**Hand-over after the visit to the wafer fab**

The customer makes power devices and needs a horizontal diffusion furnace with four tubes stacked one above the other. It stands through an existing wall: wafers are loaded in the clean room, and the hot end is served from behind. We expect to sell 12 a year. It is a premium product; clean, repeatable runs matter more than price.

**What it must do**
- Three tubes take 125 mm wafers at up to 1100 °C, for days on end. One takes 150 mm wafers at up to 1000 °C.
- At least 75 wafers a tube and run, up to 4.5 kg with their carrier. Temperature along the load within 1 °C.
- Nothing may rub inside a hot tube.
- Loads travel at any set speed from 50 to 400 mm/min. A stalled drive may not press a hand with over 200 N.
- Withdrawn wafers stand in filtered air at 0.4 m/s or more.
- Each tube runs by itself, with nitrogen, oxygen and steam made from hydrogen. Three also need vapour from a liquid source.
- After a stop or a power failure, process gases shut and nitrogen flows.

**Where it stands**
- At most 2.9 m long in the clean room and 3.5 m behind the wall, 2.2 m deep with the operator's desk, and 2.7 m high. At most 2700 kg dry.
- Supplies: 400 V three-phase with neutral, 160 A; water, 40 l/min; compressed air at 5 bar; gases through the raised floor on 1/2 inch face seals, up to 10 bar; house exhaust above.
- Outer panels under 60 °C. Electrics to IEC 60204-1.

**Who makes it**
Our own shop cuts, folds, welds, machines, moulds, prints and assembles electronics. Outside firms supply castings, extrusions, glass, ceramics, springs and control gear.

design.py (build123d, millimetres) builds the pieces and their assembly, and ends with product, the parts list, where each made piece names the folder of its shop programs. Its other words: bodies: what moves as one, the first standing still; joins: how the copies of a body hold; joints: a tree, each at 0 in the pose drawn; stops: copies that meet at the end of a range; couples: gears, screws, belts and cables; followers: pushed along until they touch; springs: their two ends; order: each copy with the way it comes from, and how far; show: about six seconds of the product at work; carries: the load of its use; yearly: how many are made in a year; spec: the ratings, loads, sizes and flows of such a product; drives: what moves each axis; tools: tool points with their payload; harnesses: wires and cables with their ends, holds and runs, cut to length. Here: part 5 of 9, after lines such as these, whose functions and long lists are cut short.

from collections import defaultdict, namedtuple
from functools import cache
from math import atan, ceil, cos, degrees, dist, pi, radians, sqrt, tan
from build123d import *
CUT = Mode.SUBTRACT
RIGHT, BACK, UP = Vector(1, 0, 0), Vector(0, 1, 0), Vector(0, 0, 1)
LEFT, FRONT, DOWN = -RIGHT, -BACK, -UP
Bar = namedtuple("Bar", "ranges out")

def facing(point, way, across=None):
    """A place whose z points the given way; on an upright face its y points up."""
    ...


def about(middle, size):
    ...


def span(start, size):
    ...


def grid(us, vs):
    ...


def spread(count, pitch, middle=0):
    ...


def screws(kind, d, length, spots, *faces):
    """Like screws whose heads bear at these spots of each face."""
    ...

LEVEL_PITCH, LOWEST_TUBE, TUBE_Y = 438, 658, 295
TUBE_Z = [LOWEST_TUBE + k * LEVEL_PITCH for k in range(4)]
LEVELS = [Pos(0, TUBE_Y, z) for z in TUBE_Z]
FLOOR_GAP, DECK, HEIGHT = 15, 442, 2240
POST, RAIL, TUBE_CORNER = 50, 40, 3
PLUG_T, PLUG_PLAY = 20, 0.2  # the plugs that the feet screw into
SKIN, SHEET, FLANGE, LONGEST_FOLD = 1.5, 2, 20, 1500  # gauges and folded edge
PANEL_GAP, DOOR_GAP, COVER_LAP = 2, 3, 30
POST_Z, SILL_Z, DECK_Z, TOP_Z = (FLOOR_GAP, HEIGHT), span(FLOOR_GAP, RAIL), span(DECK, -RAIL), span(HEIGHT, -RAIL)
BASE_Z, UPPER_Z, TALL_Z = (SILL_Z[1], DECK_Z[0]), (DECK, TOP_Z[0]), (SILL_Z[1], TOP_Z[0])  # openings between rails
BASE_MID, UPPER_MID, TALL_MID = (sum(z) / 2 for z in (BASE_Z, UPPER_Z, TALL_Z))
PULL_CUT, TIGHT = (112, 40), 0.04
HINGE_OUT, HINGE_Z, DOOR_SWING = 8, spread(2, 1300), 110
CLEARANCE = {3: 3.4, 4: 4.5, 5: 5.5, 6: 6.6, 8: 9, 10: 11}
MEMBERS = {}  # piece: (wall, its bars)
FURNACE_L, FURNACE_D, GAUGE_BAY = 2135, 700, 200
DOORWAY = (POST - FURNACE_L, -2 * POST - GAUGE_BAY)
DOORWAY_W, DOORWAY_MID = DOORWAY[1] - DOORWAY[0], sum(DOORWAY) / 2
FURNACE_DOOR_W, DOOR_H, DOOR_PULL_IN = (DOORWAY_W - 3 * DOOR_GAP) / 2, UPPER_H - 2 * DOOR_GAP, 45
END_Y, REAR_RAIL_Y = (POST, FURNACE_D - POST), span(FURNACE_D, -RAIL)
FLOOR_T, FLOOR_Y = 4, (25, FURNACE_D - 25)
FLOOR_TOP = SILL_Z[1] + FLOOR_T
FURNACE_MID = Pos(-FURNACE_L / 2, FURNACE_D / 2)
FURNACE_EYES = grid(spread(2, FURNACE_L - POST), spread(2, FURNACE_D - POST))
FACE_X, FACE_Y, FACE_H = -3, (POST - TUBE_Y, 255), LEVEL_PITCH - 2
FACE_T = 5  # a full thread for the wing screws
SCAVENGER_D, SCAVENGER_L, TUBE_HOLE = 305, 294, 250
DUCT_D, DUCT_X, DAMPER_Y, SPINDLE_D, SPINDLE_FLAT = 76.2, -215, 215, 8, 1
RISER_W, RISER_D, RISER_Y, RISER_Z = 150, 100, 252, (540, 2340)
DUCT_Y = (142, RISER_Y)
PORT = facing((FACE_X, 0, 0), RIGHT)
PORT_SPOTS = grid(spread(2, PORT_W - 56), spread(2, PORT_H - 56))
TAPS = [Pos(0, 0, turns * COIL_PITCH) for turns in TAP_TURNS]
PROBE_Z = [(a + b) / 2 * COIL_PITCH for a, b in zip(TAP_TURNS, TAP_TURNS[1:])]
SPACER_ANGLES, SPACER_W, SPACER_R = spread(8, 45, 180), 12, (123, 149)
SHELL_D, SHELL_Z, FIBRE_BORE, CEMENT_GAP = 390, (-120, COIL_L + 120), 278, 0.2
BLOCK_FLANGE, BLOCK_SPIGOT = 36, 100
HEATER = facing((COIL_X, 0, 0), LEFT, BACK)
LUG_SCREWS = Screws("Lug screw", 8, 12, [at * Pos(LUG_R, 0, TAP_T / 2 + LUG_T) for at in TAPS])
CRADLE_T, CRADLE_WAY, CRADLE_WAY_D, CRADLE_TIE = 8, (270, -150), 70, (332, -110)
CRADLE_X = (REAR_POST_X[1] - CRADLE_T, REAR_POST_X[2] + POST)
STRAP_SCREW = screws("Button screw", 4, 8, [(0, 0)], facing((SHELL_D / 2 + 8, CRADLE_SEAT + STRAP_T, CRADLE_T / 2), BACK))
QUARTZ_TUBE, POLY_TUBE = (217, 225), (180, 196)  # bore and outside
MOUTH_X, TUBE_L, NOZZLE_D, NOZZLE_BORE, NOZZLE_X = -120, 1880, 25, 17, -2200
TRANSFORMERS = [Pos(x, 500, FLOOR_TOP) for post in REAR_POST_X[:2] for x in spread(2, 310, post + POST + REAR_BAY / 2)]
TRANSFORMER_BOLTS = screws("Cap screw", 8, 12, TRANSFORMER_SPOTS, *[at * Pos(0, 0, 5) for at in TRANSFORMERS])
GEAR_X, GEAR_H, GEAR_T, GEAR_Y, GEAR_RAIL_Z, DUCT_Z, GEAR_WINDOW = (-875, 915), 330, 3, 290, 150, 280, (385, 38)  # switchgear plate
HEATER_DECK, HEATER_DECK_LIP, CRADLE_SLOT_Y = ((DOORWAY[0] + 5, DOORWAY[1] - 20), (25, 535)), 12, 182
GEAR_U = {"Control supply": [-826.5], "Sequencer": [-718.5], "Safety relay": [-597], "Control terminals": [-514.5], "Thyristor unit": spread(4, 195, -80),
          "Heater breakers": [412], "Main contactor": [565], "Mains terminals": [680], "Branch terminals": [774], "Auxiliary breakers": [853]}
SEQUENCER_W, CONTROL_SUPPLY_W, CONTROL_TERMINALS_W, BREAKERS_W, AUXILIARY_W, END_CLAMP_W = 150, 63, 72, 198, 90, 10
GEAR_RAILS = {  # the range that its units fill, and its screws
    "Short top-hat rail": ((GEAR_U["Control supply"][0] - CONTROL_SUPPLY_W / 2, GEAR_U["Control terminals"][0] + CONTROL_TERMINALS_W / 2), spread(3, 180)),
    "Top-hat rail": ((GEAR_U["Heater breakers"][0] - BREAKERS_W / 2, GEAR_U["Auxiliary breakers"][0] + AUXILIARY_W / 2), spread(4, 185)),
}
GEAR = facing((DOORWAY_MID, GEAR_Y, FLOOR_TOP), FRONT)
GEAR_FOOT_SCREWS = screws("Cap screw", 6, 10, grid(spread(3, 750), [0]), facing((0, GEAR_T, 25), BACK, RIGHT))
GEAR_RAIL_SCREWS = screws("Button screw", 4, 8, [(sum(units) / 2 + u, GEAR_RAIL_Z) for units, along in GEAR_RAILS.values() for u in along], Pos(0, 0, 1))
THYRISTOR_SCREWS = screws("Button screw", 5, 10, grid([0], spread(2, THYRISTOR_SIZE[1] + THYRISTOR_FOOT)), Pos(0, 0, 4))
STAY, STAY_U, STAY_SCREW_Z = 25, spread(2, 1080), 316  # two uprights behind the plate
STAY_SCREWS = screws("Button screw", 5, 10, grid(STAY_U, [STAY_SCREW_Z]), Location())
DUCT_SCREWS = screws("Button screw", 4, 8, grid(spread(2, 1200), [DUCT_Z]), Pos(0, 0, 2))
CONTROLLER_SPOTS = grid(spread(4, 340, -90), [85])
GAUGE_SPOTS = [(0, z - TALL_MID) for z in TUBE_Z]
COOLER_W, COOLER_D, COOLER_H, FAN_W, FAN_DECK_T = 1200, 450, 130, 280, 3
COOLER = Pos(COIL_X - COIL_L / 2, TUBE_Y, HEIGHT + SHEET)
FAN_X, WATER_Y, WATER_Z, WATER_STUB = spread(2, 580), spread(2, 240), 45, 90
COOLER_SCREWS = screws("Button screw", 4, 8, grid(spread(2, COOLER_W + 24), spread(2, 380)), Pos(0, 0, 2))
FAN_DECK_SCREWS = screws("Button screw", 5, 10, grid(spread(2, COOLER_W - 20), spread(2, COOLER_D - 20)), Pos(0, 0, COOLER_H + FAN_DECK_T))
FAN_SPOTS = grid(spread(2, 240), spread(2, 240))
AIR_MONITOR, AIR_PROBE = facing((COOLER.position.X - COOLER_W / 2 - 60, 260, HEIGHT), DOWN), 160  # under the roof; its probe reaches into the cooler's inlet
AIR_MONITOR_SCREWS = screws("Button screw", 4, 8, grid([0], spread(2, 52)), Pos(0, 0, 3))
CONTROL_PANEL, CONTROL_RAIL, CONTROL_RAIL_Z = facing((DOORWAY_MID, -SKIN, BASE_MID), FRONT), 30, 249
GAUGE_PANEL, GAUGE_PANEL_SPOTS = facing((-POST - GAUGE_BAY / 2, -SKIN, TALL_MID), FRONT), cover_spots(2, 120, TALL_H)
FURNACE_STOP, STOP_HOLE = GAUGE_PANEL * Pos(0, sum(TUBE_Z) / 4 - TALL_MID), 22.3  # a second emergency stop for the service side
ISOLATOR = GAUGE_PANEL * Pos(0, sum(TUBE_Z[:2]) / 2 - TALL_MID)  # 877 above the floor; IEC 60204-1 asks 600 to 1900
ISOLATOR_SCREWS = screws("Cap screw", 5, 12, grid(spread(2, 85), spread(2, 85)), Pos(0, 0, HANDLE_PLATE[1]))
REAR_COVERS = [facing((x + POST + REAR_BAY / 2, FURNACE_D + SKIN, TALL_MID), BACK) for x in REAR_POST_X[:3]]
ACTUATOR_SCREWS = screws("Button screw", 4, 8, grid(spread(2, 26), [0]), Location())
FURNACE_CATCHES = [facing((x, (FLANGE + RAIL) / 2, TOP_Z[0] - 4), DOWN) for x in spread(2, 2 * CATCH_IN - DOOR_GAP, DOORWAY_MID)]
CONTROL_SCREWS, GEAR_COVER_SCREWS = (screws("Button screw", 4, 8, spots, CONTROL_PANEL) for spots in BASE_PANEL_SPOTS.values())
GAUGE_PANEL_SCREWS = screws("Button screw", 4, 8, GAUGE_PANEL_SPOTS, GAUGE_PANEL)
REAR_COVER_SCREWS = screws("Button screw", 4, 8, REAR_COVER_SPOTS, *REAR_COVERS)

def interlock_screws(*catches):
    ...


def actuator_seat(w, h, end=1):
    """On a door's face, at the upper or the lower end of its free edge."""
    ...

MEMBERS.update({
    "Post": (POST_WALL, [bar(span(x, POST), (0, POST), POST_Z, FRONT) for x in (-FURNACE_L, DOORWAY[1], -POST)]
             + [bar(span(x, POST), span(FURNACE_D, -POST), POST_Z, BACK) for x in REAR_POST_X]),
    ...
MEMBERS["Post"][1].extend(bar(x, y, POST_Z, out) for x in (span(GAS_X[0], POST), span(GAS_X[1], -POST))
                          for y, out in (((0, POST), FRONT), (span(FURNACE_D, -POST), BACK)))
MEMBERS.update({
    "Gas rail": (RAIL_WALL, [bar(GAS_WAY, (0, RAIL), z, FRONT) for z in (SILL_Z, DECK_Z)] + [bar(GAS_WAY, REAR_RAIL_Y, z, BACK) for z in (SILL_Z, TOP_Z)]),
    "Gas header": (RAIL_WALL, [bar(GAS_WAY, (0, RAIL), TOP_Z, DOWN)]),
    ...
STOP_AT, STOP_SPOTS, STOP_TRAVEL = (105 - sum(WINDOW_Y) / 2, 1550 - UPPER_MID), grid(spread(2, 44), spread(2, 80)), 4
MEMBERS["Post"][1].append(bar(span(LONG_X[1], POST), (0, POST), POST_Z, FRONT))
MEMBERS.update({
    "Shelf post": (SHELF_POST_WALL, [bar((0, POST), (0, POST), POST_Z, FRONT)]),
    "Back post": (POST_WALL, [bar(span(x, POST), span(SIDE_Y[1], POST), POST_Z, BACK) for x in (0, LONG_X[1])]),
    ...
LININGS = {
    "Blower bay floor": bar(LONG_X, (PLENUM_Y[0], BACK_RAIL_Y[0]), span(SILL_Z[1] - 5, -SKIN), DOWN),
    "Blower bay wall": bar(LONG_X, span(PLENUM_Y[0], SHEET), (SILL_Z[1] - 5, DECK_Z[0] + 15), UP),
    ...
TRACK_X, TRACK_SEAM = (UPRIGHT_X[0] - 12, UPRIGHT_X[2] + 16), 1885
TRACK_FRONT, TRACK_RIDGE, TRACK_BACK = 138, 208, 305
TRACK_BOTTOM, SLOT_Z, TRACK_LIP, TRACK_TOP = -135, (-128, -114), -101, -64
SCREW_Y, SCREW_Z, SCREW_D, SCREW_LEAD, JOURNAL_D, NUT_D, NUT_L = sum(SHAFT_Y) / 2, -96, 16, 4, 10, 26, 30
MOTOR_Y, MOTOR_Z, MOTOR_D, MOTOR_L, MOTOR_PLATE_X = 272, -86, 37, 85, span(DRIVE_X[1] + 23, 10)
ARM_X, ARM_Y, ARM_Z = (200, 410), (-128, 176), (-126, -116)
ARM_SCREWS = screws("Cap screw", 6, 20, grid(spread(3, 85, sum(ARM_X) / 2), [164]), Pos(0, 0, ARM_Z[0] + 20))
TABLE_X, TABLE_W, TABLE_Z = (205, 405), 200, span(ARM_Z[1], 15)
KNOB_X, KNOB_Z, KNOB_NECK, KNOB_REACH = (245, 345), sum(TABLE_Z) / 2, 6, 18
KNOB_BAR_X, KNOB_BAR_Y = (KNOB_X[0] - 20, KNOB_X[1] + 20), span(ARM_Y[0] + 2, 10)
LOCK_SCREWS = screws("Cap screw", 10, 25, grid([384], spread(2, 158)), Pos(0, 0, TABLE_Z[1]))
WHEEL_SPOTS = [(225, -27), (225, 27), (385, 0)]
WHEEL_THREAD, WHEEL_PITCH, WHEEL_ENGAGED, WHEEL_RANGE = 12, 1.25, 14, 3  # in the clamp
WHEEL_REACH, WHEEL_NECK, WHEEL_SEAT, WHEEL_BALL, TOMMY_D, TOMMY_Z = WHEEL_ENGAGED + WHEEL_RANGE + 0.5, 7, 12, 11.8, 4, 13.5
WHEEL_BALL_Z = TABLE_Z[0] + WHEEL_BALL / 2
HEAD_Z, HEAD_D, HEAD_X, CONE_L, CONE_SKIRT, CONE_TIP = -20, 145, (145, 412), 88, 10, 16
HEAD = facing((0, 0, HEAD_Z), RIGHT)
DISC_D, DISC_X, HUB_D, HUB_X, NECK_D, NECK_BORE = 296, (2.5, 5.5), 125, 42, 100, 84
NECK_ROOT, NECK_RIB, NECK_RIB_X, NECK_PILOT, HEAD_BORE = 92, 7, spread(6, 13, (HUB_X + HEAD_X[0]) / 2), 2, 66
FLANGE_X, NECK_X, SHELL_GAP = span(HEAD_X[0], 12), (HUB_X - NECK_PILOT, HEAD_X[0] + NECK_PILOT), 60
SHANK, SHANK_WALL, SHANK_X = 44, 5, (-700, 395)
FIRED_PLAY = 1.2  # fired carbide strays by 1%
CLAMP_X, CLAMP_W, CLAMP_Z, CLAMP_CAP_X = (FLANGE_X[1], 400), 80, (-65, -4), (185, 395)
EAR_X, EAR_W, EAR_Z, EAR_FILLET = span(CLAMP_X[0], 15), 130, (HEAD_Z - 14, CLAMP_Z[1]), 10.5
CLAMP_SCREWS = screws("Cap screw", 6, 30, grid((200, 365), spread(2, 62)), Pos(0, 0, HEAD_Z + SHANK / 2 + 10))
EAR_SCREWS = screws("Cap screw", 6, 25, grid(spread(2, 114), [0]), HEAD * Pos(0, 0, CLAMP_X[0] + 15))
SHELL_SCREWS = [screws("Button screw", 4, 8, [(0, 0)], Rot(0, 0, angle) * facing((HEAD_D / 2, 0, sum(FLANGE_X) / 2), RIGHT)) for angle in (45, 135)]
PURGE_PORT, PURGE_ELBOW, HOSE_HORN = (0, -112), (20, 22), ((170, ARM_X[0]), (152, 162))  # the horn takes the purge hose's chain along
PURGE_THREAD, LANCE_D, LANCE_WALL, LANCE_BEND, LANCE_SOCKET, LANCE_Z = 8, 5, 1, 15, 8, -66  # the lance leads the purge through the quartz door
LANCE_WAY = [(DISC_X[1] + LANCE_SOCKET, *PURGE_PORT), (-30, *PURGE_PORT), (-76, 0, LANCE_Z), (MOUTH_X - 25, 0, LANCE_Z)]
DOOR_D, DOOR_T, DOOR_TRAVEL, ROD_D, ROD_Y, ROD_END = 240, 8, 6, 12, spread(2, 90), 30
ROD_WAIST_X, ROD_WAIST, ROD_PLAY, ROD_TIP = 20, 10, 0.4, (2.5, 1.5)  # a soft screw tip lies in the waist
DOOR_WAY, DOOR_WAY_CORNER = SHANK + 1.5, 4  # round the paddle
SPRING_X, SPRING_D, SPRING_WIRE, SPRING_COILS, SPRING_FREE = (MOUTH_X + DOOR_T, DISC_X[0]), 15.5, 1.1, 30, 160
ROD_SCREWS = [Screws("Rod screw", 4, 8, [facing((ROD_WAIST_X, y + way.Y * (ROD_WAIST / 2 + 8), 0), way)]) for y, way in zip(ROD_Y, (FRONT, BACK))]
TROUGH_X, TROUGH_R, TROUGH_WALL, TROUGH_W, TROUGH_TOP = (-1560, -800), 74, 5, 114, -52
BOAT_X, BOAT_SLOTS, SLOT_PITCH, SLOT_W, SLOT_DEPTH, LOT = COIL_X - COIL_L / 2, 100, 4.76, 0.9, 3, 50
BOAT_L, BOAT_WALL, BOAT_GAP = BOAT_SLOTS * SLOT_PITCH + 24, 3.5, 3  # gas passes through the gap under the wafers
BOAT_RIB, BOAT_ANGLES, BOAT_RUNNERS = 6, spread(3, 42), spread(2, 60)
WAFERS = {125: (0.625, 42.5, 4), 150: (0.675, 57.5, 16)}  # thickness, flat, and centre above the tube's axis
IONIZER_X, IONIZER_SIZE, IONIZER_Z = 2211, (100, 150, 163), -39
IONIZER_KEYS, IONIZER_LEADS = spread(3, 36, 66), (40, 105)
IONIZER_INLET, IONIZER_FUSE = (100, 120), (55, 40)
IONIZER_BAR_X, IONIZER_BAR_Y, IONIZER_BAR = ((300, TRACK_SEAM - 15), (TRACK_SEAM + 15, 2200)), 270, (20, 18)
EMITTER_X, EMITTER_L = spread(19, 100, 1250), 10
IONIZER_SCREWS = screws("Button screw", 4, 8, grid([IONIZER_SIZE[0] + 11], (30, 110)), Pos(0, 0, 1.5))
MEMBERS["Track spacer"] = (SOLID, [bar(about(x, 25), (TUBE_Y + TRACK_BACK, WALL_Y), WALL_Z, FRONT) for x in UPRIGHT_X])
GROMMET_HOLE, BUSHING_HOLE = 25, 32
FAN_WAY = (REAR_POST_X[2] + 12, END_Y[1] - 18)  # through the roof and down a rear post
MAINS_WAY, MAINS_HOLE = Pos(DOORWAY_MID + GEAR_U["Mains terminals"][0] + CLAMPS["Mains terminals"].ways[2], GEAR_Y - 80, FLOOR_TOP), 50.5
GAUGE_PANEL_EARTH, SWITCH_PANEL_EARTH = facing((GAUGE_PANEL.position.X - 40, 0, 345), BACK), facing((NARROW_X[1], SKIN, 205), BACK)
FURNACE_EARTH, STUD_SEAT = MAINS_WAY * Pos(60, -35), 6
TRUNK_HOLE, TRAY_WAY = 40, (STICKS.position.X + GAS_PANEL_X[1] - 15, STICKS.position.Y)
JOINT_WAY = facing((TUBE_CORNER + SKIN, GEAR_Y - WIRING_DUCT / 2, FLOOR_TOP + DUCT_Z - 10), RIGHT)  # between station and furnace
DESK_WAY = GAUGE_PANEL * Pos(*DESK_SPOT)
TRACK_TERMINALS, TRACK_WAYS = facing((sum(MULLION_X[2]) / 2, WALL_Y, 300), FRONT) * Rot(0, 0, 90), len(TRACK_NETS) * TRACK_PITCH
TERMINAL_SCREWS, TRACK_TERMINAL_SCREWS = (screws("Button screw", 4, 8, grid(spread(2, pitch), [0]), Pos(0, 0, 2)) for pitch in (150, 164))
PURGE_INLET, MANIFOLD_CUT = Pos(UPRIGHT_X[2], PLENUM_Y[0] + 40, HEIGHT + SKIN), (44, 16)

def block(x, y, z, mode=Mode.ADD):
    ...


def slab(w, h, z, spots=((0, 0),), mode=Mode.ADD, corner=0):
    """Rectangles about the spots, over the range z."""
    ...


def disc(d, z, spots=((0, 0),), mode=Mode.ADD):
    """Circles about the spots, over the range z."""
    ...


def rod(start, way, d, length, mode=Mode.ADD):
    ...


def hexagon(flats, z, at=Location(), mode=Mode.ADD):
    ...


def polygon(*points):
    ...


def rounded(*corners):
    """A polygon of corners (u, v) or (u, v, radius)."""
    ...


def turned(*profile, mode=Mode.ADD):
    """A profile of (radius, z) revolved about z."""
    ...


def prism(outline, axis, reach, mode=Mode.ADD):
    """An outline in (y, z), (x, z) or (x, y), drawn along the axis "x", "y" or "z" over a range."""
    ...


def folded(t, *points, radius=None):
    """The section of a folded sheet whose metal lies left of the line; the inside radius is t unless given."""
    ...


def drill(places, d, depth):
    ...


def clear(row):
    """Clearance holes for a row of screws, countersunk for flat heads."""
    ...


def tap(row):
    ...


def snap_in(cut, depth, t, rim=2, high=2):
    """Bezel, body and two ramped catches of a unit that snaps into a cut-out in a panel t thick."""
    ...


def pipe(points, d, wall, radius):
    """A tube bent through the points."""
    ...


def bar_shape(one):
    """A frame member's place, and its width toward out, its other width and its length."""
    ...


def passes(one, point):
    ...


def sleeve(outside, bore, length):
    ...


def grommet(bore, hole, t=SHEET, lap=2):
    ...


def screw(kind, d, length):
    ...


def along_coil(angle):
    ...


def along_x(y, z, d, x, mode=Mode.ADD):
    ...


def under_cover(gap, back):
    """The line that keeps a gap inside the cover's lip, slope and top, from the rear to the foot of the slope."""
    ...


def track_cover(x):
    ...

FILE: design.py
@cache
def make_drive_cover():
    return track_cover((TRACK_SEAM + 0.5, TRACK_X[1]))


@cache
def make_track_end():
    with BuildPart() as part:
        prism(polygon((TRACK_FRONT, TRACK_BOTTOM), (TRACK_BACK, TRACK_BOTTOM), *under_cover(0, TRACK_BACK)), "z", (0, SKIN))
        slab(104, 100, (0, SKIN), [(SCREW_Y, MOTOR_Z - 42)], CUT, corner=9)  # way for the cables and the purge hose
    return part.part


@cache
def make_ionizer_bracket():
    w, depth, _ = IONIZER_SIZE
    foot = TRACK_TOP + SHEET - IONIZER_Z
    with BuildPart() as part:
        prism(folded(SHEET, (depth, foot), (depth - 16, foot), (depth - 16, 0), (2, 0), (2, -50)), "x", (0, w + 22))
        tap(IONIZER_SCREWS)
    return part.part


@cache
def make_ionizer_box():
    w, depth, h = IONIZER_SIZE
    with BuildPart() as part:
        block((0, w), (0, depth), (0, h))
        fillet(part.edges().filter_by(Axis.Y).group_by(Axis.Z)[-1], 4)
        block((w, w + 22), (10, 130), (0, 1.5))
        block((4, w - 4), (0, 2), (4, h - 4), CUT)
        for z in IONIZER_KEYS:
            block(about(42, 22), (0, 10), about(z, 26), CUT)
        for z in IONIZER_LEADS:
            rod((0, 45, z), LEFT, 14, 14)
        clear(IONIZER_SCREWS)
    return part.part


@cache
def make_ionizer_switches():
    with BuildPart() as part:
        for z in IONIZER_KEYS:
            prism(polygon((10, z - 13), (10, z + 13), (0, z + 13), (0, z), (-3, z - 10), (0, z - 13)), "x", about(42, 22))
        disc(12, span(IONIZER_SIZE[2], 12), [IONIZER_FUSE])  # fuse cap
    return part.part


@cache
def make_ionizer_bar():
    """An insulating length on each of the track's covers, with a plug link. The points stand 28 above the covers and 42 before the filter grid."""
    w, h = IONIZER_BAR
    with BuildPart() as part:
        for x in IONIZER_BAR_X:
            prism(polygon((-w / 2, 0), (w / 2, 0), (w / 4, h), (-w / 4, h)), "x", x)
        block(about(TRACK_SEAM, 30), about(0, 6), about(h / 2, 6))
        slab(1, 1, span(h, EMITTER_L), grid(EMITTER_X, [0]))
    return part.part


# ---- Pieces: loader heads

@cache
def make_loader_arm():
    (left, right), (front, back), ((tip, _), horn) = ARM_X, ARM_Y, HOSE_HORN
    with BuildPart() as part:
        prism(rounded((left, front, 15), (right, front, 15), (right, back), (left, back), (left, horn[1], 5), (tip, horn[1], 4), (tip, horn[0], 4), (left, horn[0], 18)), "z", ARM_Z)
        tap(ARM_SCREWS)
        tap(LOCK_SCREWS)
    return part.part


@cache
def make_knob_bar():
    with BuildPart() as part:
        block(KNOB_BAR_X, KNOB_BAR_Y, TABLE_Z)
        for x in KNOB_X:
            block(about(x, KNOB_NECK + 1), KNOB_BAR_Y, (KNOB_Z - KNOB_NECK / 2 - 0.5, TABLE_Z[1]), CUT)
    return part.part


def side_knob_profile():
    """From the tip: M5, its relief, a collar, the neck that lies in the knob bar's notch so that it pushes and pulls, and the knurled head."""
    collar, neck = KNOB_BAR_Y[0] - KNOB_BAR_Y[1] - 0.2, KNOB_NECK / 2
    return [(1.9, -40), (2.5, -39.4), (2.5, -22), (1.9, -22), (1.9, -20), (4.5, -20), (5, -19.5), (5, collar), (neck, collar), (neck, 0),
            (5, 0), (5, 7.5), (10, 7.5), (10, 11.5)]


@cache
def make_side_knob():
    profile = side_knob_profile()
    with BuildPart() as part:
        turned((0, profile[0][1]), *profile, (0, profile[-1][1]))
    return part.part


def adjusting_blank():
    with BuildPart() as part:
        block(TABLE_X, about(0, TABLE_W), TABLE_Z)
        fillet(part.edges().filter_by(Axis.Z), 6)
        slab(CLEARANCE[10], CLEARANCE[10] + 4, TABLE_Z, [(at.position.X, at.position.Y) for at in LOCK_SCREWS.places], CUT, corner=5.4)
    return part.part


def wheel_seats():
    """The centre of each height wheel's ball, and the way out of its notch."""
    return [(Vector(x, y, WHEEL_BALL_Z), LEFT if x < sum(TABLE_X) / 2 else RIGHT) for x, y in WHEEL_SPOTS]


@cache
def make_adjusting_plate():
    """Three notches with ball seats keep the wheels' feet on the arm: the front two press on it, the rear one pulls on its seat."""
    with BuildPart() as part:
        add(adjusting_blank())
        for centre, way in wheel_seats():
            for w, z in ((WHEEL_NECK + 1, TABLE_Z), (WHEEL_SEAT, (TABLE_Z[0], centre.Z))):
                disc(w, z, [(centre.X, centre.Y)], CUT)
                block(span(centre.X, 30 * way.X), about(centre.Y, w), z, CUT)
            rod(centre, way, WHEEL_SEAT, 30, CUT)
            with Locations(centre):
                Sphere(WHEEL_SEAT / 2, mode=CUT)
        for x in KNOB_X:
            rod((x, -TABLE_W / 2, KNOB_Z), BACK, 5, KNOB_REACH, CUT)  # M5
    return part.part


def height_wheel_profile():
    """From the ball's centre: the neck, the knurled wheel, the stem, a relief and M12 x 1.25."""
    r, neck, top = WHEEL_THREAD / 2, WHEEL_NECK / 2, CLAMP_Z[0] - TABLE_Z[1] + WHEEL_ENGAGED
    return [(neck, WHEEL_BALL_Z - TABLE_Z[1]), (neck, 3), (14, 3), (14, 9), (r, 9),
            (r, top - 22), (r - 1, top - 22), (r - 1, top - 19), (r, top - 19), (r, top - 0.8), (r - 0.8, top)]


@cache
def make_height_wheel():
    """A jack screw on a ball foot, so that the clamp can tilt; a turn gives 1.25. The paddle's weight locks it, and under load a tommy bar turns it."""
    profile = height_wheel_profile()
    with BuildPart() as part:
        turned((0, profile[0][1]), *profile, (0, profile[-1][1]))
        with Locations((0, 0, profile[0][1])):
            Sphere(WHEEL_BALL / 2)
        rod((0, -WHEEL_THREAD, TOMMY_Z), BACK, TOMMY_D, 2 * WHEEL_THREAD, CUT)
    return part.part


def clamp_outline():
    half = [(EAR_X[0], EAR_W / 2, 2), (EAR_X[1], EAR_W / 2, 2), (EAR_X[1], CLAMP_W / 2, EAR_FILLET), (CLAMP_X[1], CLAMP_W / 2)]
    return [(x, -y, *radius) for x, y, *radius in half] + half[::-1]


@cache
def make_paddle_clamp():
    with BuildPart() as part:
        block(CLAMP_X, about(0, CLAMP_W), CLAMP_Z)
        prism(rounded(*clamp_outline()), "z", EAR_Z)
        block(CLAMP_X, about(0, SHANK + FIRED_PLAY), span(HEAD_Z - SHANK / 2, SHANK), CUT)
        disc(WHEEL_THREAD, span(CLAMP_Z[0], WHEEL_REACH), WHEEL_SPOTS, CUT)  # M12 x 1.25
        tap(CLAMP_SCREWS)
        clear(EAR_SCREWS)
    return part.part


@cache
def make_clamp_cap():
    with BuildPart() as part:
        block(CLAMP_CAP_X, about(0, CLAMP_W), span(HEAD_Z + SHANK / 2, 10))
        clear(CLAMP_SCREWS)
    return part.part


def on_head(row):
    """A row of screws, seen from the head's axis."""
    return row._replace(places=[HEAD.inverse() * at for at in row.places])


@cache
def make_head_flange():
    with BuildPart() as part:
        disc(HEAD_D - 2 * SKIN, FLANGE_X)
        disc(HEAD_BORE, FLANGE_X, mode=CUT)
        disc(NECK_ROOT + 0.1, span(FLANGE_X[0], NECK_PILOT), mode=CUT)
        for row in (on_head(EAR_SCREWS), *SHELL_SCREWS):
            tap(row)
    return part.part


@cache
def make_door_neck():
    """Its ribs shed the heat that comes along from the disc."""
    with BuildPart() as part:
        disc(NECK_ROOT, NECK_X)
        for x in NECK_RIB_X:
            disc(NECK_D, about(x, NECK_RIB))
        disc(NECK_BORE, NECK_X, mode=CUT)
    return part.part


def hub_profile():
    r = HUB_D / 2
    return [(r, DISC_X[1]), (r, HUB_X - 12), (r - 2, HUB_X - 10), (r - 8, HUB_X - 10), (r - 8, HUB_X - 1), (r - 9, HUB_X)]


@cache
def make_door_hub():
    with BuildPart() as part:
        turned((HEAD_BORE / 2, DISC_X[1]), *hub_profile(), (HEAD_BORE / 2, HUB_X))
        disc(NECK_ROOT + 0.1, span(HUB_X, -NECK_PILOT), mode=CUT)
        disc(ROD_D + 0.1, (0, ROD_END), grid(ROD_Y, [-HEAD_Z]), CUT)
        for row in ROD_SCREWS:
            drill([at * Pos(0, 0, 5) for at in on_head(row).places], 4, 15)  # M4
    return part.part


@cache
def make_door_disc():
    with BuildPart() as part:
        disc(DISC_D, DISC_X)
        slab(SHANK + 2, SHANK + 2, DISC_X, [(0, HEAD_Z)], CUT, corner=4)
        disc(ROD_D + 0.5, DISC_X, grid(ROD_Y, [0]), CUT)
        disc(PURGE_THREAD, DISC_X, [PURGE_PORT], CUT)  # M8
    return part.part


@cache
def make_purge_fitting():
    high, reach = PURGE_ELBOW
    with BuildPart() as part:
        disc(PURGE_THREAD, (-4, 0))
        hexagon(12, (0, high - 7))
        slab(14, 20, about(high, 14), [(0, 3)], corner=3)
        rod((0, 0, high), BACK, 9, reach)
        disc(2.5, (-4, high + 1), mode=CUT)
        disc(LANCE_D - TIGHT, (-4, LANCE_SOCKET), mode=CUT)
        rod((0, 0, high), BACK, 4, reach, CUT)
    return part.part


@cache
def make_purge_lance():
    """Blows nitrogen along the paddle as it travels, and into the tube's mouth when the door, which slides on it, is shut."""
    with BuildPart() as part:
        pipe(LANCE_WAY, LANCE_D, LANCE_WALL, LANCE_BEND)
    return part.part


@cache
def make_head_shell():
    """Rolled, and left open below for the height wheels."""
    with BuildPart() as part:
        disc(HEAD_D, HEAD_X)
        disc(HEAD_D - 2 * SKIN, HEAD_X, mode=CUT)
        prism(polygon((0, 0), *grid(spread(2, 200 * tan(radians(SHELL_GAP / 2))), [-100])), "z", HEAD_X, CUT)
        for row in SHELL_SCREWS:
            clear(row)
    return part.part


def cone_section():
    return folded(SKIN, (HEAD_D / 2, 0), (HEAD_D / 2, CONE_SKIRT), (CONE_TIP / 2, CONE_L), (0, CONE_L), radius=14)


@cache
def make_head_cone():
    with BuildPart() as part:
        revolve(Plane.XZ * cone_section(), Axis.Z)
    return part.part


@cache
def make_tube_door():
    with BuildPart() as part:
        disc(DOOR_D, (0, DOOR_T))
        slab(DOOR_WAY, DOOR_WAY, (0, DOOR_T), [(0, HEAD_Z)], CUT, corner=DOOR_WAY_CORNER)
        disc(ROD_D + ROD_PLAY, (0, DOOR_T), grid(ROD_Y, [0]), CUT)
        disc(LANCE_D + 1, (0, DOOR_T), [(0, LANCE_Z)], CUT)
    return part.part


def door_rod_profile():
    r, (waist, end) = ROD_D / 2, (x - MOUTH_X + DOOR_TRAVEL for x in (ROD_WAIST_X, ROD_END))
    return [(0, -5), (r + 3, -5), (r + 3, 0), (r, 0), (r, waist - 3), (ROD_WAIST / 2, waist - 1.5), (ROD_WAIST / 2, waist + 1.5), (r, waist + 3), (r, end), (0, end)]


@cache
def make_door_rod():
    with BuildPart() as part:
        turned(*door_rod_profile())
    return part.part


@cache
def make_rod_screw():
    """Only its PEEK tip meets the quartz; it holds by the rod's waist, not by pressure."""
    (_, d, length, _), (tip_d, tip_l) = ROD_SCREWS[0], ROD_TIP
    with BuildPart() as part:
        add(screw("Set screw", d, length - tip_l))
        disc(tip_d, span(-length, tip_l))
    return part.part


@cache
def make_door_spring():
    """About 6 N each with the door shut."""
    return sleeve(SPRING_D, SPRING_D - 2 * SPRING_WIRE, SPRING_X[1] - SPRING_X[0])  # the room that its coils fill


@cache
def make_paddle():
    """Blade and hollow shank, cast and fired as one by a carbide works. About the shank's root, on the tube's axis."""
    tip, root = (x - SHANK_X[0] for x in TROUGH_X)
    keel, half = -TROUGH_R - TROUGH_WALL, SHANK / 2
    with BuildPart() as part:
        prism(polygon((0, HEAD_Z + half), (root, TROUGH_TOP), (tip, TROUGH_TOP), (tip, keel - 1), (root + 10, keel - 1), (0, HEAD_Z - half)), "y", about(0, TROUGH_W))
        plan = [(0, half), (root, TROUGH_W / 2), (tip + 30, TROUGH_W / 2), (tip, TROUGH_W / 2 - 20)]
        prism(polygon(*plan, *[(x, -y) for x, y in plan[::-1]]), "z", (-100, 10), Mode.INTERSECT)
        along_x(0, 0, -2 * keel, (tip, 0), Mode.INTERSECT)
        along_x(0, 0, 2 * TROUGH_R, (tip, root - 10), CUT)
        with BuildSketch(Plane.YZ):
            with Locations((0, HEAD_Z)):
                RectangleRounded(SHANK, SHANK, 5)
                RectangleRounded(SHANK - 2 * SHANK_WALL, SHANK - 2 * SHANK_WALL, 2, mode=CUT)
        extrude(amount=SHANK_X[1] - SHANK_X[0])
    return part.part


def boat(size):
    """About the wafers' axis: a curved web with three slotted ribs, on two runners that fit the paddle's trough."""
    crest, web, lift = size / 2 - SLOT_DEPTH, size / 2 + BOAT_GAP, WAFERS[size][2]
    with BuildPart() as part:
        with BuildSketch() as section:
            add(polygon((0, 0), *grid(spread(2, 2 * size * tan(radians(BOAT_ANGLES[-1]))), [-size])))
            Circle(web, mode=CUT)
            with Locations(*[Rot(0, 0, angle) for angle in BOAT_ANGLES]):
                Rectangle(BOAT_RIB, size, align=(Align.CENTER, Align.MAX))
            Circle(crest, mode=CUT)
            Circle(web + BOAT_WALL, mode=Mode.INTERSECT)
            with Locations(*[(u, -sqrt((web + BOAT_WALL / 2) ** 2 - u * u)) for u in BOAT_RUNNERS]):
                Rectangle(BOAT_WALL, TROUGH_R, align=(Align.CENTER, Align.MAX))
            with Locations((0, -lift)):
                Circle(TROUGH_R, mode=Mode.INTERSECT)
            fillet([corner for corner in section.vertices() if abs(Vector(corner).length - web - BOAT_WALL / 2) < BOAT_WALL], 1)
        extrude(amount=BOAT_L / 2, both=True)
        with Locations(*[(0, 0, z) for z in spread(BOAT_SLOTS, SLOT_PITCH)]):
            Cylinder(size / 2, SLOT_W, mode=CUT)  # wafer slots
    return part.part


@cache
def make_boat_125():
    return boat(125)


@cache
def make_boat_150():
    return boat(150)


def wafer_lot(size):
    """Two cassettes of wafers at the boat's pitch, flats up."""
    t, flat, _ = WAFERS[size]
    with BuildPart() as part:
        with Locations(*[(0, 0, z) for z in spread(LOT, SLOT_PITCH)]):
            Cylinder(size / 2, t)
        block(about(0, size), (sqrt(size ** 2 - flat ** 2) / 2, size), about(0, LOT * SLOT_PITCH), CUT)
    return part.part


@cache
def make_wafer_lot_125():
    return wafer_lot(125)


@cache
def make_wafer_lot_150():
    return wafer_lot(150)


# ---- Pieces: cable ways

@cache
def make_cable_grommet():
    return grommet(GROMMET_HOLE - 6, GROMMET_HOLE)


@cache
def make_cable_bushing():
    return grommet(BUSHING_HOLE - 4, BUSHING_HOLE, JOINT_WAY.position.X - FACE_X + SHEET)


@cache
def make_trunk_grommet():
    return grommet(TRUNK_HOLE - 6, TRUNK_HOLE)


@cache
def make_mains_gland():
    """The building's cable comes up through the raised floor and ends on the mains terminals."""
    r = MAINS_HOLE / 2 - 0.1
    with BuildPart() as part:
        turned((0, -FLOOR_T - 40), (22, -FLOOR_T - 40), (27, -FLOOR_T - 32), (27, -FLOOR_T), (r, -FLOOR_T), (r, 0), (r + 0.7, 0), (r - 1, 6), (0, 6))
        for z in (-FLOOR_T, -FLOOR_T - 22):
            hexagon(58, span(z, -10))
        disc(36, (-FLOOR_T - 40, 6), mode=CUT)
    return part.part


@cache
def make_earth_stud():
    """A weld stud M6; its nut bears on the ring terminal."""
    with BuildPart() as part:
        disc(12, (0, STUD_SEAT))
        disc(6, (0, STUD_SEAT + 12))
        hexagon(10, span(STUD_SEAT + 1.2, 5))
    return part.part


def bulkhead_manifold(t):
    with BuildPart() as part:
        snap_in(MANIFOLD_CUT, 20, t, rim=3, high=12)
        hexagon(14, (12, 28))
        disc(6.35, (4, 28), mode=CUT)  # takes 1/4 inch tube
        rod((-15, 0, 6), RIGHT, 4, 30, CUT)
        disc(2.5, (-20, 6), grid(spread(4, 9), [0]), CUT)
    return part.part


@cache
def make_purge_manifold():
    return bulkhead_manifold(SKIN)


@cache
def make_air_manifold():
    return bulkhead_manifold(SHEET)


def terminal_strip(length, row):
    with BuildPart() as part:
        slab(length + 32, RAIL, (0, 2))
        slab(length, RAIL, (0, 40))
        slab(length - 6, 4, (36, 40), grid([0], spread(2, 24)), CUT)
        clear(row)
    return part.part


@cache
def make_station_terminals():
    return terminal_strip(132, TERMINAL_SCREWS)


@cache
def make_track_terminals():
    return terminal_strip(len(LEVELS) * TRACK_WAYS + 6, TRACK_TERMINAL_SCREWS)


# ---- Pieces: stainless screws

@cache
def make_button_screw_m4x8():
    return screw("Button screw", 4, 8)


@cache
def make_button_screw_m4x10():
    return screw("Button screw", 4, 10)


@cache
def make_button_screw_m4x12():
    return screw("Button screw", 4, 12)


@cache
def make_button_screw_m5x10():
    return screw("Button screw", 5, 10)


@cache
def make_button_screw_m8x16():
    return screw("Button screw", 8, 16)


@cache
def make_cap_screw_m3x16():
    return screw("Cap screw", 3, 16)


@cache
def make_cap_screw_m4x16():
    return screw("Cap screw", 4, 16)


@cache
def make_cap_screw_m5x12():
    return screw("Cap screw", 5, 12)


@cache
def make_cap_screw_m6x10():
    return screw("Cap screw", 6, 10)


@cache
def make_cap_screw_m6x20():
    return screw("Cap screw", 6, 20)


@cache
def make_cap_screw_m6x25():
    return screw("Cap screw", 6, 25)


@cache
def make_cap_screw_m6x30():
    return screw("Cap screw", 6, 30)


@cache
def make_cap_screw_m8x12():
    return screw("Cap screw", 8, 12)


@cache
def make_cap_screw_m10x25():
    return screw("Cap screw", 10, 25)


@cache
def make_flat_screw_m5x35():
    return screw("Flat screw", 5, 35)


@cache
def make_set_screw_m3x4():
    return screw("Set screw", 3, 4)


@cache
def make_set_screw_m4x6():
    return screw("Set screw", 4, 6)


# ---- Where the copies go, what holds them, and in which order

PLACES, BODIES, VALVES = defaultdict(list), defaultdict(list, frame=[]), {}
WELDED, FRAME = {}, {f"{piece}-1": sheet.ranges for piece, sheet in LININGS.items()}  # of the cabinet in hand, and of all
JOINS, JOINTS, STOPS, COUPLES, FOLLOWERS, SPRINGS, DRIVES, TOOLS, HARNESSES = ([] for _ in range(9))


class Build:
    """Steps of assembly about one datum. A piece comes from its way, and each keyword joins it to other copies."""

    def __init__(self, datum=Location(), body="frame"):
        self.datum, self.body, self.steps = datum, body, []

    def point(self, *xyz):
        return [round(v, 3) for v in (self.datum * Pos(*xyz)).position]

    def way(self, way):
        return [round(v, 6) for v in (self.datum * Pos(way)).position - self.datum.position]

    def copy(self, piece, at, body=None, **joins):
        PLACES[piece].append(self.datum * at)
        name = f"{piece}-{len(PLACES[piece])}"
        BODIES[body or self.body].append(name)
        for kind, others in joins.items():
            join(name, others, kind)
        return name

    def step(self, names, way, travel):
        """A list of moves in place of a way is a path, from the piece's place outward."""
        move = {"path": [self.way(leg) for leg in way]} if isinstance(way, list) else {"from": self.way(way), "travel": travel}
        self.steps.append({"put": names, **(move if self.steps else {})})
        return names

    def fit_all(self, piece, places, way=UP, travel=60, body=None, **joins):
        return self.step([self.copy(piece, at, body, **joins) for at in places], way, travel)

    def fit(self, piece, at=Location(), way=UP, travel=60, body=None, **joins):
        return self.fit_all(piece, [at], way, travel, body, **joins)[0]

    def unit(self, fixed, moving, at, body, way=UP, travel=60, **joins):
        """The fixed and the moving part of one bought unit."""
        return self.step([self.copy(fixed, at, **joins), self.copy(moving, at, body)], way, travel)

    def screw(self, row, on=Location(), body=None, via=()):
        """via: the further moves that bring the screws out of a tight corner."""
        places, travel = [on * at for at in row.places], row.length + 2
        out = Plane(places[0]).z_dir
        return self.fit_all(row.piece, places, [out * travel, *via] if via else out, travel, body)

    def wind(self, piece, at, **joins):
        """A belt, band, blanket or rope that is led round what it holds."""
        name = self.copy(piece, at, **joins)
        self.steps.append({"put": [name], "in_place": "wound"})
        return name

    def take(self, name, group, way=UP, travel=60):
        self.steps.append({"group": name, "steps": group.steps})
        self.step(["@" + name], way, travel)


def join(name, others, kind):
    JOINS.extend([name, other, kind] for other in ([others] if isinstance(others, str) else others))


def frame_at(x, y, z, members=WELDED):
    """The welded members that something filling these ranges lies against."""
    def meets(ranges):
        shared = sorted(min(a[1], b[1]) - max(a[0], b[0]) for a, b in zip(ranges, (x, y, z)))
        return abs(shared[0]) < 0.01 and shared[1] > 1 and shared[2] > 12
    return [name for name, ranges in members.items() if meets(ranges)]

def weld_frame(build, x, below=HEIGHT):
    """Welds up the members that lie within x and begin below that height, each against those before it."""
    waiting = [(piece, one) for piece, (_, bars) in MEMBERS.items() for one in bars
               if x[0] < sum(one.ranges[0]) / 2 < x[1] and one.ranges[2][0] < below and one.ranges not in WELDED.values()]
    while waiting:
        piece, one = waiting.pop(next(k for k, (_, one) in enumerate(waiting) if not WELDED or frame_at(*one.ranges)))
        WELDED[build.fit(piece, bar_shape(one)[0], one.out, weld=frame_at(*one.ranges))] = one.ranges
    FRAME.update(WELDED)


def start_frame(build, x):
    """A cabinet's posts and sills, on their feet."""
    WELDED.clear()
    weld_frame(build, x, SILL_Z[1])
    for post, (px, py, pz) in WELDED.items():
        if pz == POST_Z:
            foot = Pos(sum(px) / 2, sum(py) / 2)
            build.fit("Shelf post plug" if post == "Shelf post-1" else "Foot plug", foot * Pos(0, 0, FLOOR_GAP), DOWN, PLUG_T + 4, weld=post)
            if px[1] < 0:
                build.fit("Anchor foot", foot * Rot(0, 0, 0 if py[0] else 180), DOWN, 50)
            else:
                build.fit("Levelling foot", foot, DOWN, 50)


def weld_eyes(build, middle, spots):
    """Lifting eyes, through the roof into the posts."""
    for at in ((middle * Pos(*spot, HEIGHT)).position for spot in spots):
        post = next(name for name, ranges in WELDED.items() if passes(Bar(ranges, UP), at))
        build.fit("Lifting eye", facing(at, FRONT), weld=post)


def bolt_cabinets(build, row, out):
    """The lower bolts come down to their rail, the upper ones up."""
    for places, inward in ((row.places[::2], UP), (row.places[1::2], DOWN)):
        build.screw(row._replace(places=places), via=[out * 100, inward * 100, FRONT * 520])


def joint(name, kind, at, axis, on="frame", **more):
    """A joint that moves the body of the same name."""
    JOINTS.append({"name": name, "type": kind, "on": on, "moves": name, "at": list(at), "axis": list(axis), **more})


def fit_interlock(build, catch):
    interlock = build.fit("Door interlock", catch, DOWN)
    build.screw(interlock_screws(catch))
    return interlock


def fit_earthed_panel(build, piece, face, stud):
    """A painted panel that carries a mains switch has an earth stud of its own."""
    group = Build()
    panel = group.fit(piece, face)
    group.fit("Earth stud", stud, BACK, weld=panel)
    build.take(piece.lower(), group, FRONT)
    return panel


def fit_stop(build, name, at, out, panel):
    build.unit("Stop shroud", "Stop button", at, name, out, snap=panel)  # held by its own ring nut
    joint(name, "slide", at.position, -out, range=[0, STOP_TRAVEL])


def hang_door(build, name, piece, edge, width, height, hand, interlock, pane=None):
    """A door with its pull, actuator and hinges, shut against its interlock. edge is the middle of the hinge side on the cabinet's face,
    with y into the cabinet; hand is 1 if the door is hinged at its left, -1 at its right."""
    out, pivot = -Plane(edge).y_dir, edge * Pos(0, -HINGE_OUT, 0)
    leaf = Build(edge * facing((hand * (DOOR_GAP + width) / 2, 0, 0), FRONT) * Rot(0, 0, 90 - 90 * hand), name)
    door = leaf.fit(piece)
    leaf.fit("Recessed pull", Pos(width / 2 - DOOR_PULL_IN, 0) * Rot(0, 0, 90), snap=door)
    actuator = leaf.fit("Interlock actuator", actuator_seat(width, height, hand), DOWN)
    leaf.screw(ACTUATOR_SCREWS, actuator_seat(width, height, hand))
    if pane:
        leaf.fit(pane, Pos(0, 0, -SKIN), DOWN, glue=door)  # by its tape, sealed with silicone
    build.take(name, leaf, out)
    corners = ((edge * Pos(*corner)).position for corner in ((-hand * 5, 0, -40), (-hand * 25, -4, 40)))
    post = frame_at(*map(sorted, zip(*corners)), FRAME)
    for z in HINGE_Z:
        pin, knuckle = build.unit("Hinge pin leaf", "Hinge door leaf", pivot * Pos(0, 0, z) * Rot(0, 90 - 90 * hand, 0), name, out, weld=post)
        join(knuckle, door, "weld")
    joint(name, "hinge", pivot.position, DOWN * hand, range=[0, DOOR_SWING])
    STOPS.extend([{"joint": name, "at": 0, "between": [actuator, interlock]}, {"joint": name, "at": DOOR_SWING, "between": [door, pin]}])


machine = Build()


def tube_name(n):
    return "Quartz tube-1" if n == 1 else f"Polysilicon tube-{n - 1}"


def build_scavenger(n, level):
    """An exhaust box with its butterfly damper; gives the group, its face and its duct."""
    box, damper = Build(level), f"damper {n}"
    face = box.fit("Scavenger face", PORT)
    drum = box.fit("Scavenger drum", PORT * Pos(0, 0, -FACE_T), LEFT, weld=face)
    box.fit("Scavenger back", PORT * Pos(0, 0, -FACE_T - SCAVENGER_L - SHEET), LEFT, weld=drum)
    duct = box.fit("Scavenger duct", facing((DUCT_X, DUCT_Y[0], 0), BACK), BACK, weld=drum)
    spindle = box.fit("Damper spindle", facing((DUCT_X, DAMPER_Y, 0), RIGHT), RIGHT, 280, damper)
    box.fit("Damper blade", Pos(DUCT_X, DAMPER_Y, SPINDLE_FLAT), BACK, 80, damper, weld=spindle)
    box.fit("Damper bush", facing((DUCT_X + DUCT_D / 2, DAMPER_Y, 0), RIGHT), RIGHT, 200, press=duct)
    joint(damper, "hinge", box.point(0, DAMPER_Y, 0), RIGHT, holds_by=[f"Damper grommet-{n}", spindle])
    return box, face, duct


def build_heater(level, block_piece):
    """Coil, spacers, fibre, blanket, shell, taps, end blocks and probes; gives the group, its shell and its end blocks."""
    heater = Build(level * HEATER)
    coil = heater.fit("Heater coil")
    rows = [heater.fit("Spacer row", along_coil(angle), RIGHT.rotate(Axis.Z, angle)) for angle in SPACER_ANGLES]
    fibre = heater.fit("Heater insulation", travel=1600, glue=rows)  # refractory cement, as on the end blocks and probes
    blanket = heater.wind("Heater blanket", Location(), glue=fibre)
    shell = heater.fit("Heater shell", travel=1650, glue=blanket)
    heater.fit_all("Coil tap", TAPS, RIGHT, 80, weld=coil)
    blocks = [heater.fit(block_piece, facing((0, 0, z), -out, FRONT), out, 120, glue=fibre) for z, out in zip(SHELL_Z, (DOWN, UP))]
    heater.fit_all("Thermocouple", [facing((-SHELL_D / 2, 0, z), LEFT) for z in PROBE_Z], LEFT, 90, glue=fibre)
    return heater, shell, blocks


def build_switchgear(build):
    build.fit_all("Transformer", TRANSFORMERS, BACK, 400)
    build.screw(TRANSFORMER_BOLTS)
    gear = Build(GEAR)
    gear.fit("Switchgear plate")
    rails = {gear.fit(piece, Pos(sum(units) / 2, GEAR_RAIL_Z)): units for piece, (units, _) in GEAR_RAILS.items()}
    gear.screw(GEAR_RAIL_SCREWS)
    gear.fit("Wiring duct", Pos(0, DUCT_Z))
    gear.screw(DUCT_SCREWS)
    for rail, units in rails.items():
        for piece, (u, *_) in GEAR_U.items():
            if units[0] < u < units[1]:
                gear.fit(piece, Pos(u, GEAR_RAIL_Z), snap=rail)
        for u, end in zip(units, (LEFT, RIGHT)):
            gear.fit("End clamp", Pos(u + end.X * END_CLAMP_W / 2, GEAR_RAIL_Z), end, 100, clamp=rail)
    for seat in (Pos(u, GEAR_RAIL_Z) for u in GEAR_U["Thyristor unit"]):
        gear.fit("Thyristor unit", seat)
        gear.screw(THYRISTOR_SCREWS, seat)
    build.take("switchgear", gear, [FRONT * 5, LEFT * 1900])
    build.screw(GEAR_FOOT_SCREWS, GEAR)
    build.screw(STAY_SCREWS, GEAR)
    build.fit("Mains gland", MAINS_WAY, [DOWN * 10, FRONT * 100], snap="Furnace floor-1")  # held by its lock nut
    build.fit("Earth stud", FURNACE_EARTH, [UP * 10, FRONT * 260], weld="Furnace floor-1")


def build_cooler(build):
    cooler = Build(COOLER)
    cooler.fit("Cooler")
    cooler.fit("Fan deck", Pos(0, 0, COOLER_H))
    cooler.screw(FAN_DECK_SCREWS)
    for n, x in enumerate(FAN_X, 1):
        seat = Pos(x, 0, COOLER_H + FAN_DECK_T)
        fan = cooler.unit("Fan case", "Fan rotor", seat, f"fan {n}")
        cooler.screw(screws("Button screw", 5, 10, FAN_SPOTS, seat * Pos(0, 0, 4)))
        joint(f"fan {n}", "hinge", cooler.point(x, 0, COOLER_H + 40), UP)
        DRIVES.append({"joint": f"fan {n}", "by": fan, "rated": 0.3, "peak": 0.5, "speed": 15000, "brake": False})
    build.take("cooler", cooler)
    build.screw(COOLER_SCREWS, COOLER)


def build_furnace(build):
    start_frame(build, (-FURNACE_L, 0))
    build.fit("Furnace floor", FURNACE_MID * Pos(0, 0, SILL_Z[1]), UP, HEIGHT, weld=frame_at((10 - FURNACE_L, -10), FLOOR_Y, (SILL_Z[1], FLOOR_TOP)))
    weld_frame(build, (-FURNACE_L, 0))
    end_sheet = build.fit("Furnace end sheet", PORT, RIGHT, weld=frame_at(span(FACE_X, -SHEET), END_Y, TALL_Z))
    cradles, ducts = [], []
    for n, (level, z) in enumerate(zip(LEVELS, TUBE_Z), 1):
        cradles.append([build.fit("Heater cradle", level * facing((x, 0, 0), RIGHT), FRONT, weld=frame_at(span(x, CRADLE_T), REAR_RAIL_Y, about(z, 100)))
                        for x in CRADLE_X])
        box, face, duct = build_scavenger(n, level)
        build.take(f"scavenger {n}", box, RIGHT, 320)
        join(face, [end_sheet, *frame_at(span(FACE_X, -FACE_T), span(POST, 100), about(z, 100))], "weld")
        ducts.append(duct)
    stays = build.fit_all("Gear stay", [Pos(DOORWAY_MID + u, GEAR_Y + GEAR_T + STAY / 2, FLOOR_TOP) for u in STAY_U], BACK, 420, weld="Furnace floor-1")
    build.fit("Heater deck", facing((*(sum(reach) / 2 for reach in HEATER_DECK), DECK), DOWN), FRONT, 560, weld=[*stays, *cradles[0], *frame_at(*HEATER_DECK, span(DECK, SHEET))])
    riser_foot = Pos(DUCT_X, TUBE_Y + RISER_Y + RISER_D / 2, RISER_Z[0])
    riser = build.fit("Exhaust riser", riser_foot, UP, 1750, weld=ducts)
    build.fit("Riser bottom", riser_foot, DOWN, weld=riser)
    build.fit("Furnace roof", FURNACE_MID * Pos(0, 0, HEIGHT), UP, 120, weld=[riser, *frame_at((-FURNACE_L, 0), (0, FURNACE_D), span(HEIGHT, SHEET))])
    weld_eyes(build, FURNACE_MID, FURNACE_EYES)
    build.fit("Air monitor", AIR_MONITOR, DOWN)
    build.screw(AIR_MONITOR_SCREWS, AIR_MONITOR)
    build_switchgear(build)
    for n, level in enumerate(LEVELS, 1):
        size = (QUARTZ_TUBE if n == 1 else POLY_TUBE)[1]
        heater, shell, blocks = build_heater(level, f"End block {size}")
        build.take(f"heater {n}", heater, [UP * 14, FRONT * 620])
        join(shell, cradles[n - 1], "rests")
        fixed_end = level * facing((CRADLE_X[1], 0, 0), RIGHT)
        build.wind("Heater strap", fixed_end)  # rolled beforehand, then hooked on and sprung over the shell
        build.screw(STRAP_SCREW, fixed_end, via=[UP * 60, LEFT * 90, BACK * 220])
        build.screw(LUG_SCREWS, level * HEATER)
        build.fit("Quartz tube" if n == 1 else "Polysilicon tube", level * facing((MOUTH_X, 0, 0), LEFT), RIGHT, 2220, rests=blocks)
        for seat, z, out in zip(blocks, SHELL_Z, (DOWN, UP)):
            build.wind(f"Tube collar {size}", level * HEATER * facing((0, 0, z + out.Z * BLOCK_FLANGE), -out), press=seat)  # tamped into its seat
        build.fit("Damper grommet", level * PORT * Pos(DAMPER_Y, 0), RIGHT, snap=f"Scavenger face-{n}")
        build.fit("Damper knob", level * PORT * Pos(DAMPER_Y, 0, 2), RIGHT, body=f"damper {n}", press=f"Damper spindle-{n}")
        build.fit("Port plate", level * facing((FACE_X, 0, 0), LEFT), RIGHT)
        build.fit_all("Wing screw", [level * PORT * Pos(*spot, SKIN) for spot in PORT_SPOTS], RIGHT, 25)
    build_cooler(build)
    build.fit("Cable grommet", Pos(*FAN_WAY, HEIGHT + SHEET), snap="Furnace roof-1")
    for catch in FURNACE_CATCHES:
        fit_interlock(build, catch)


def close_furnace(build):
    front = Build()
    panel = front.fit("Gauge panel", GAUGE_PANEL)
    front.fit("Earth stud", GAUGE_PANEL_EARTH, BACK, weld=panel)
    front.fit("Main isolator", ISOLATOR, BACK)
    front.fit("Isolator handle", ISOLATOR, FRONT)
    front.screw(ISOLATOR_SCREWS, ISOLATOR)
    build.take("gauge panel", front, FRONT, 110)
    build.screw(GAUGE_PANEL_SCREWS)
    build.fit_all("Pressure gauge", [GAUGE_PANEL * Pos(*spot) for spot in GAUGE_SPOTS], FRONT, snap=panel)  # held by their own lugs
    build.fit("Cable grommet", DESK_WAY, FRONT, snap=panel)
    fit_stop(build, "furnace stop", FURNACE_STOP, FRONT, panel)
    panel = build.fit("Control panel", CONTROL_PANEL, FRONT)
    build.screw(CONTROL_SCREWS)
    build.fit_all("Temperature controller", [CONTROL_PANEL * Pos(*spot) for spot in CONTROLLER_SPOTS], FRONT, 110, snap=panel)  # held by their own clamps
    build.fit("Switchgear cover", CONTROL_PANEL, FRONT)
    build.screw(GEAR_COVER_SCREWS)
    build.fit_all("Furnace rear cover", REAR_COVERS, BACK)
    build.screw(REAR_COVER_SCREWS)
    for k, (name, x, hand) in enumerate(zip(("left furnace door", "right furnace door"), DOORWAY, (1, -1)), 1):
        hang_door(build, name, "Furnace door", Pos(x + hand * DOOR_GAP / 2, 0, UPPER_MID), FURNACE_DOOR_W, DOOR_H, hand, f"Door interlock-{k}")


build_furnace(machine)
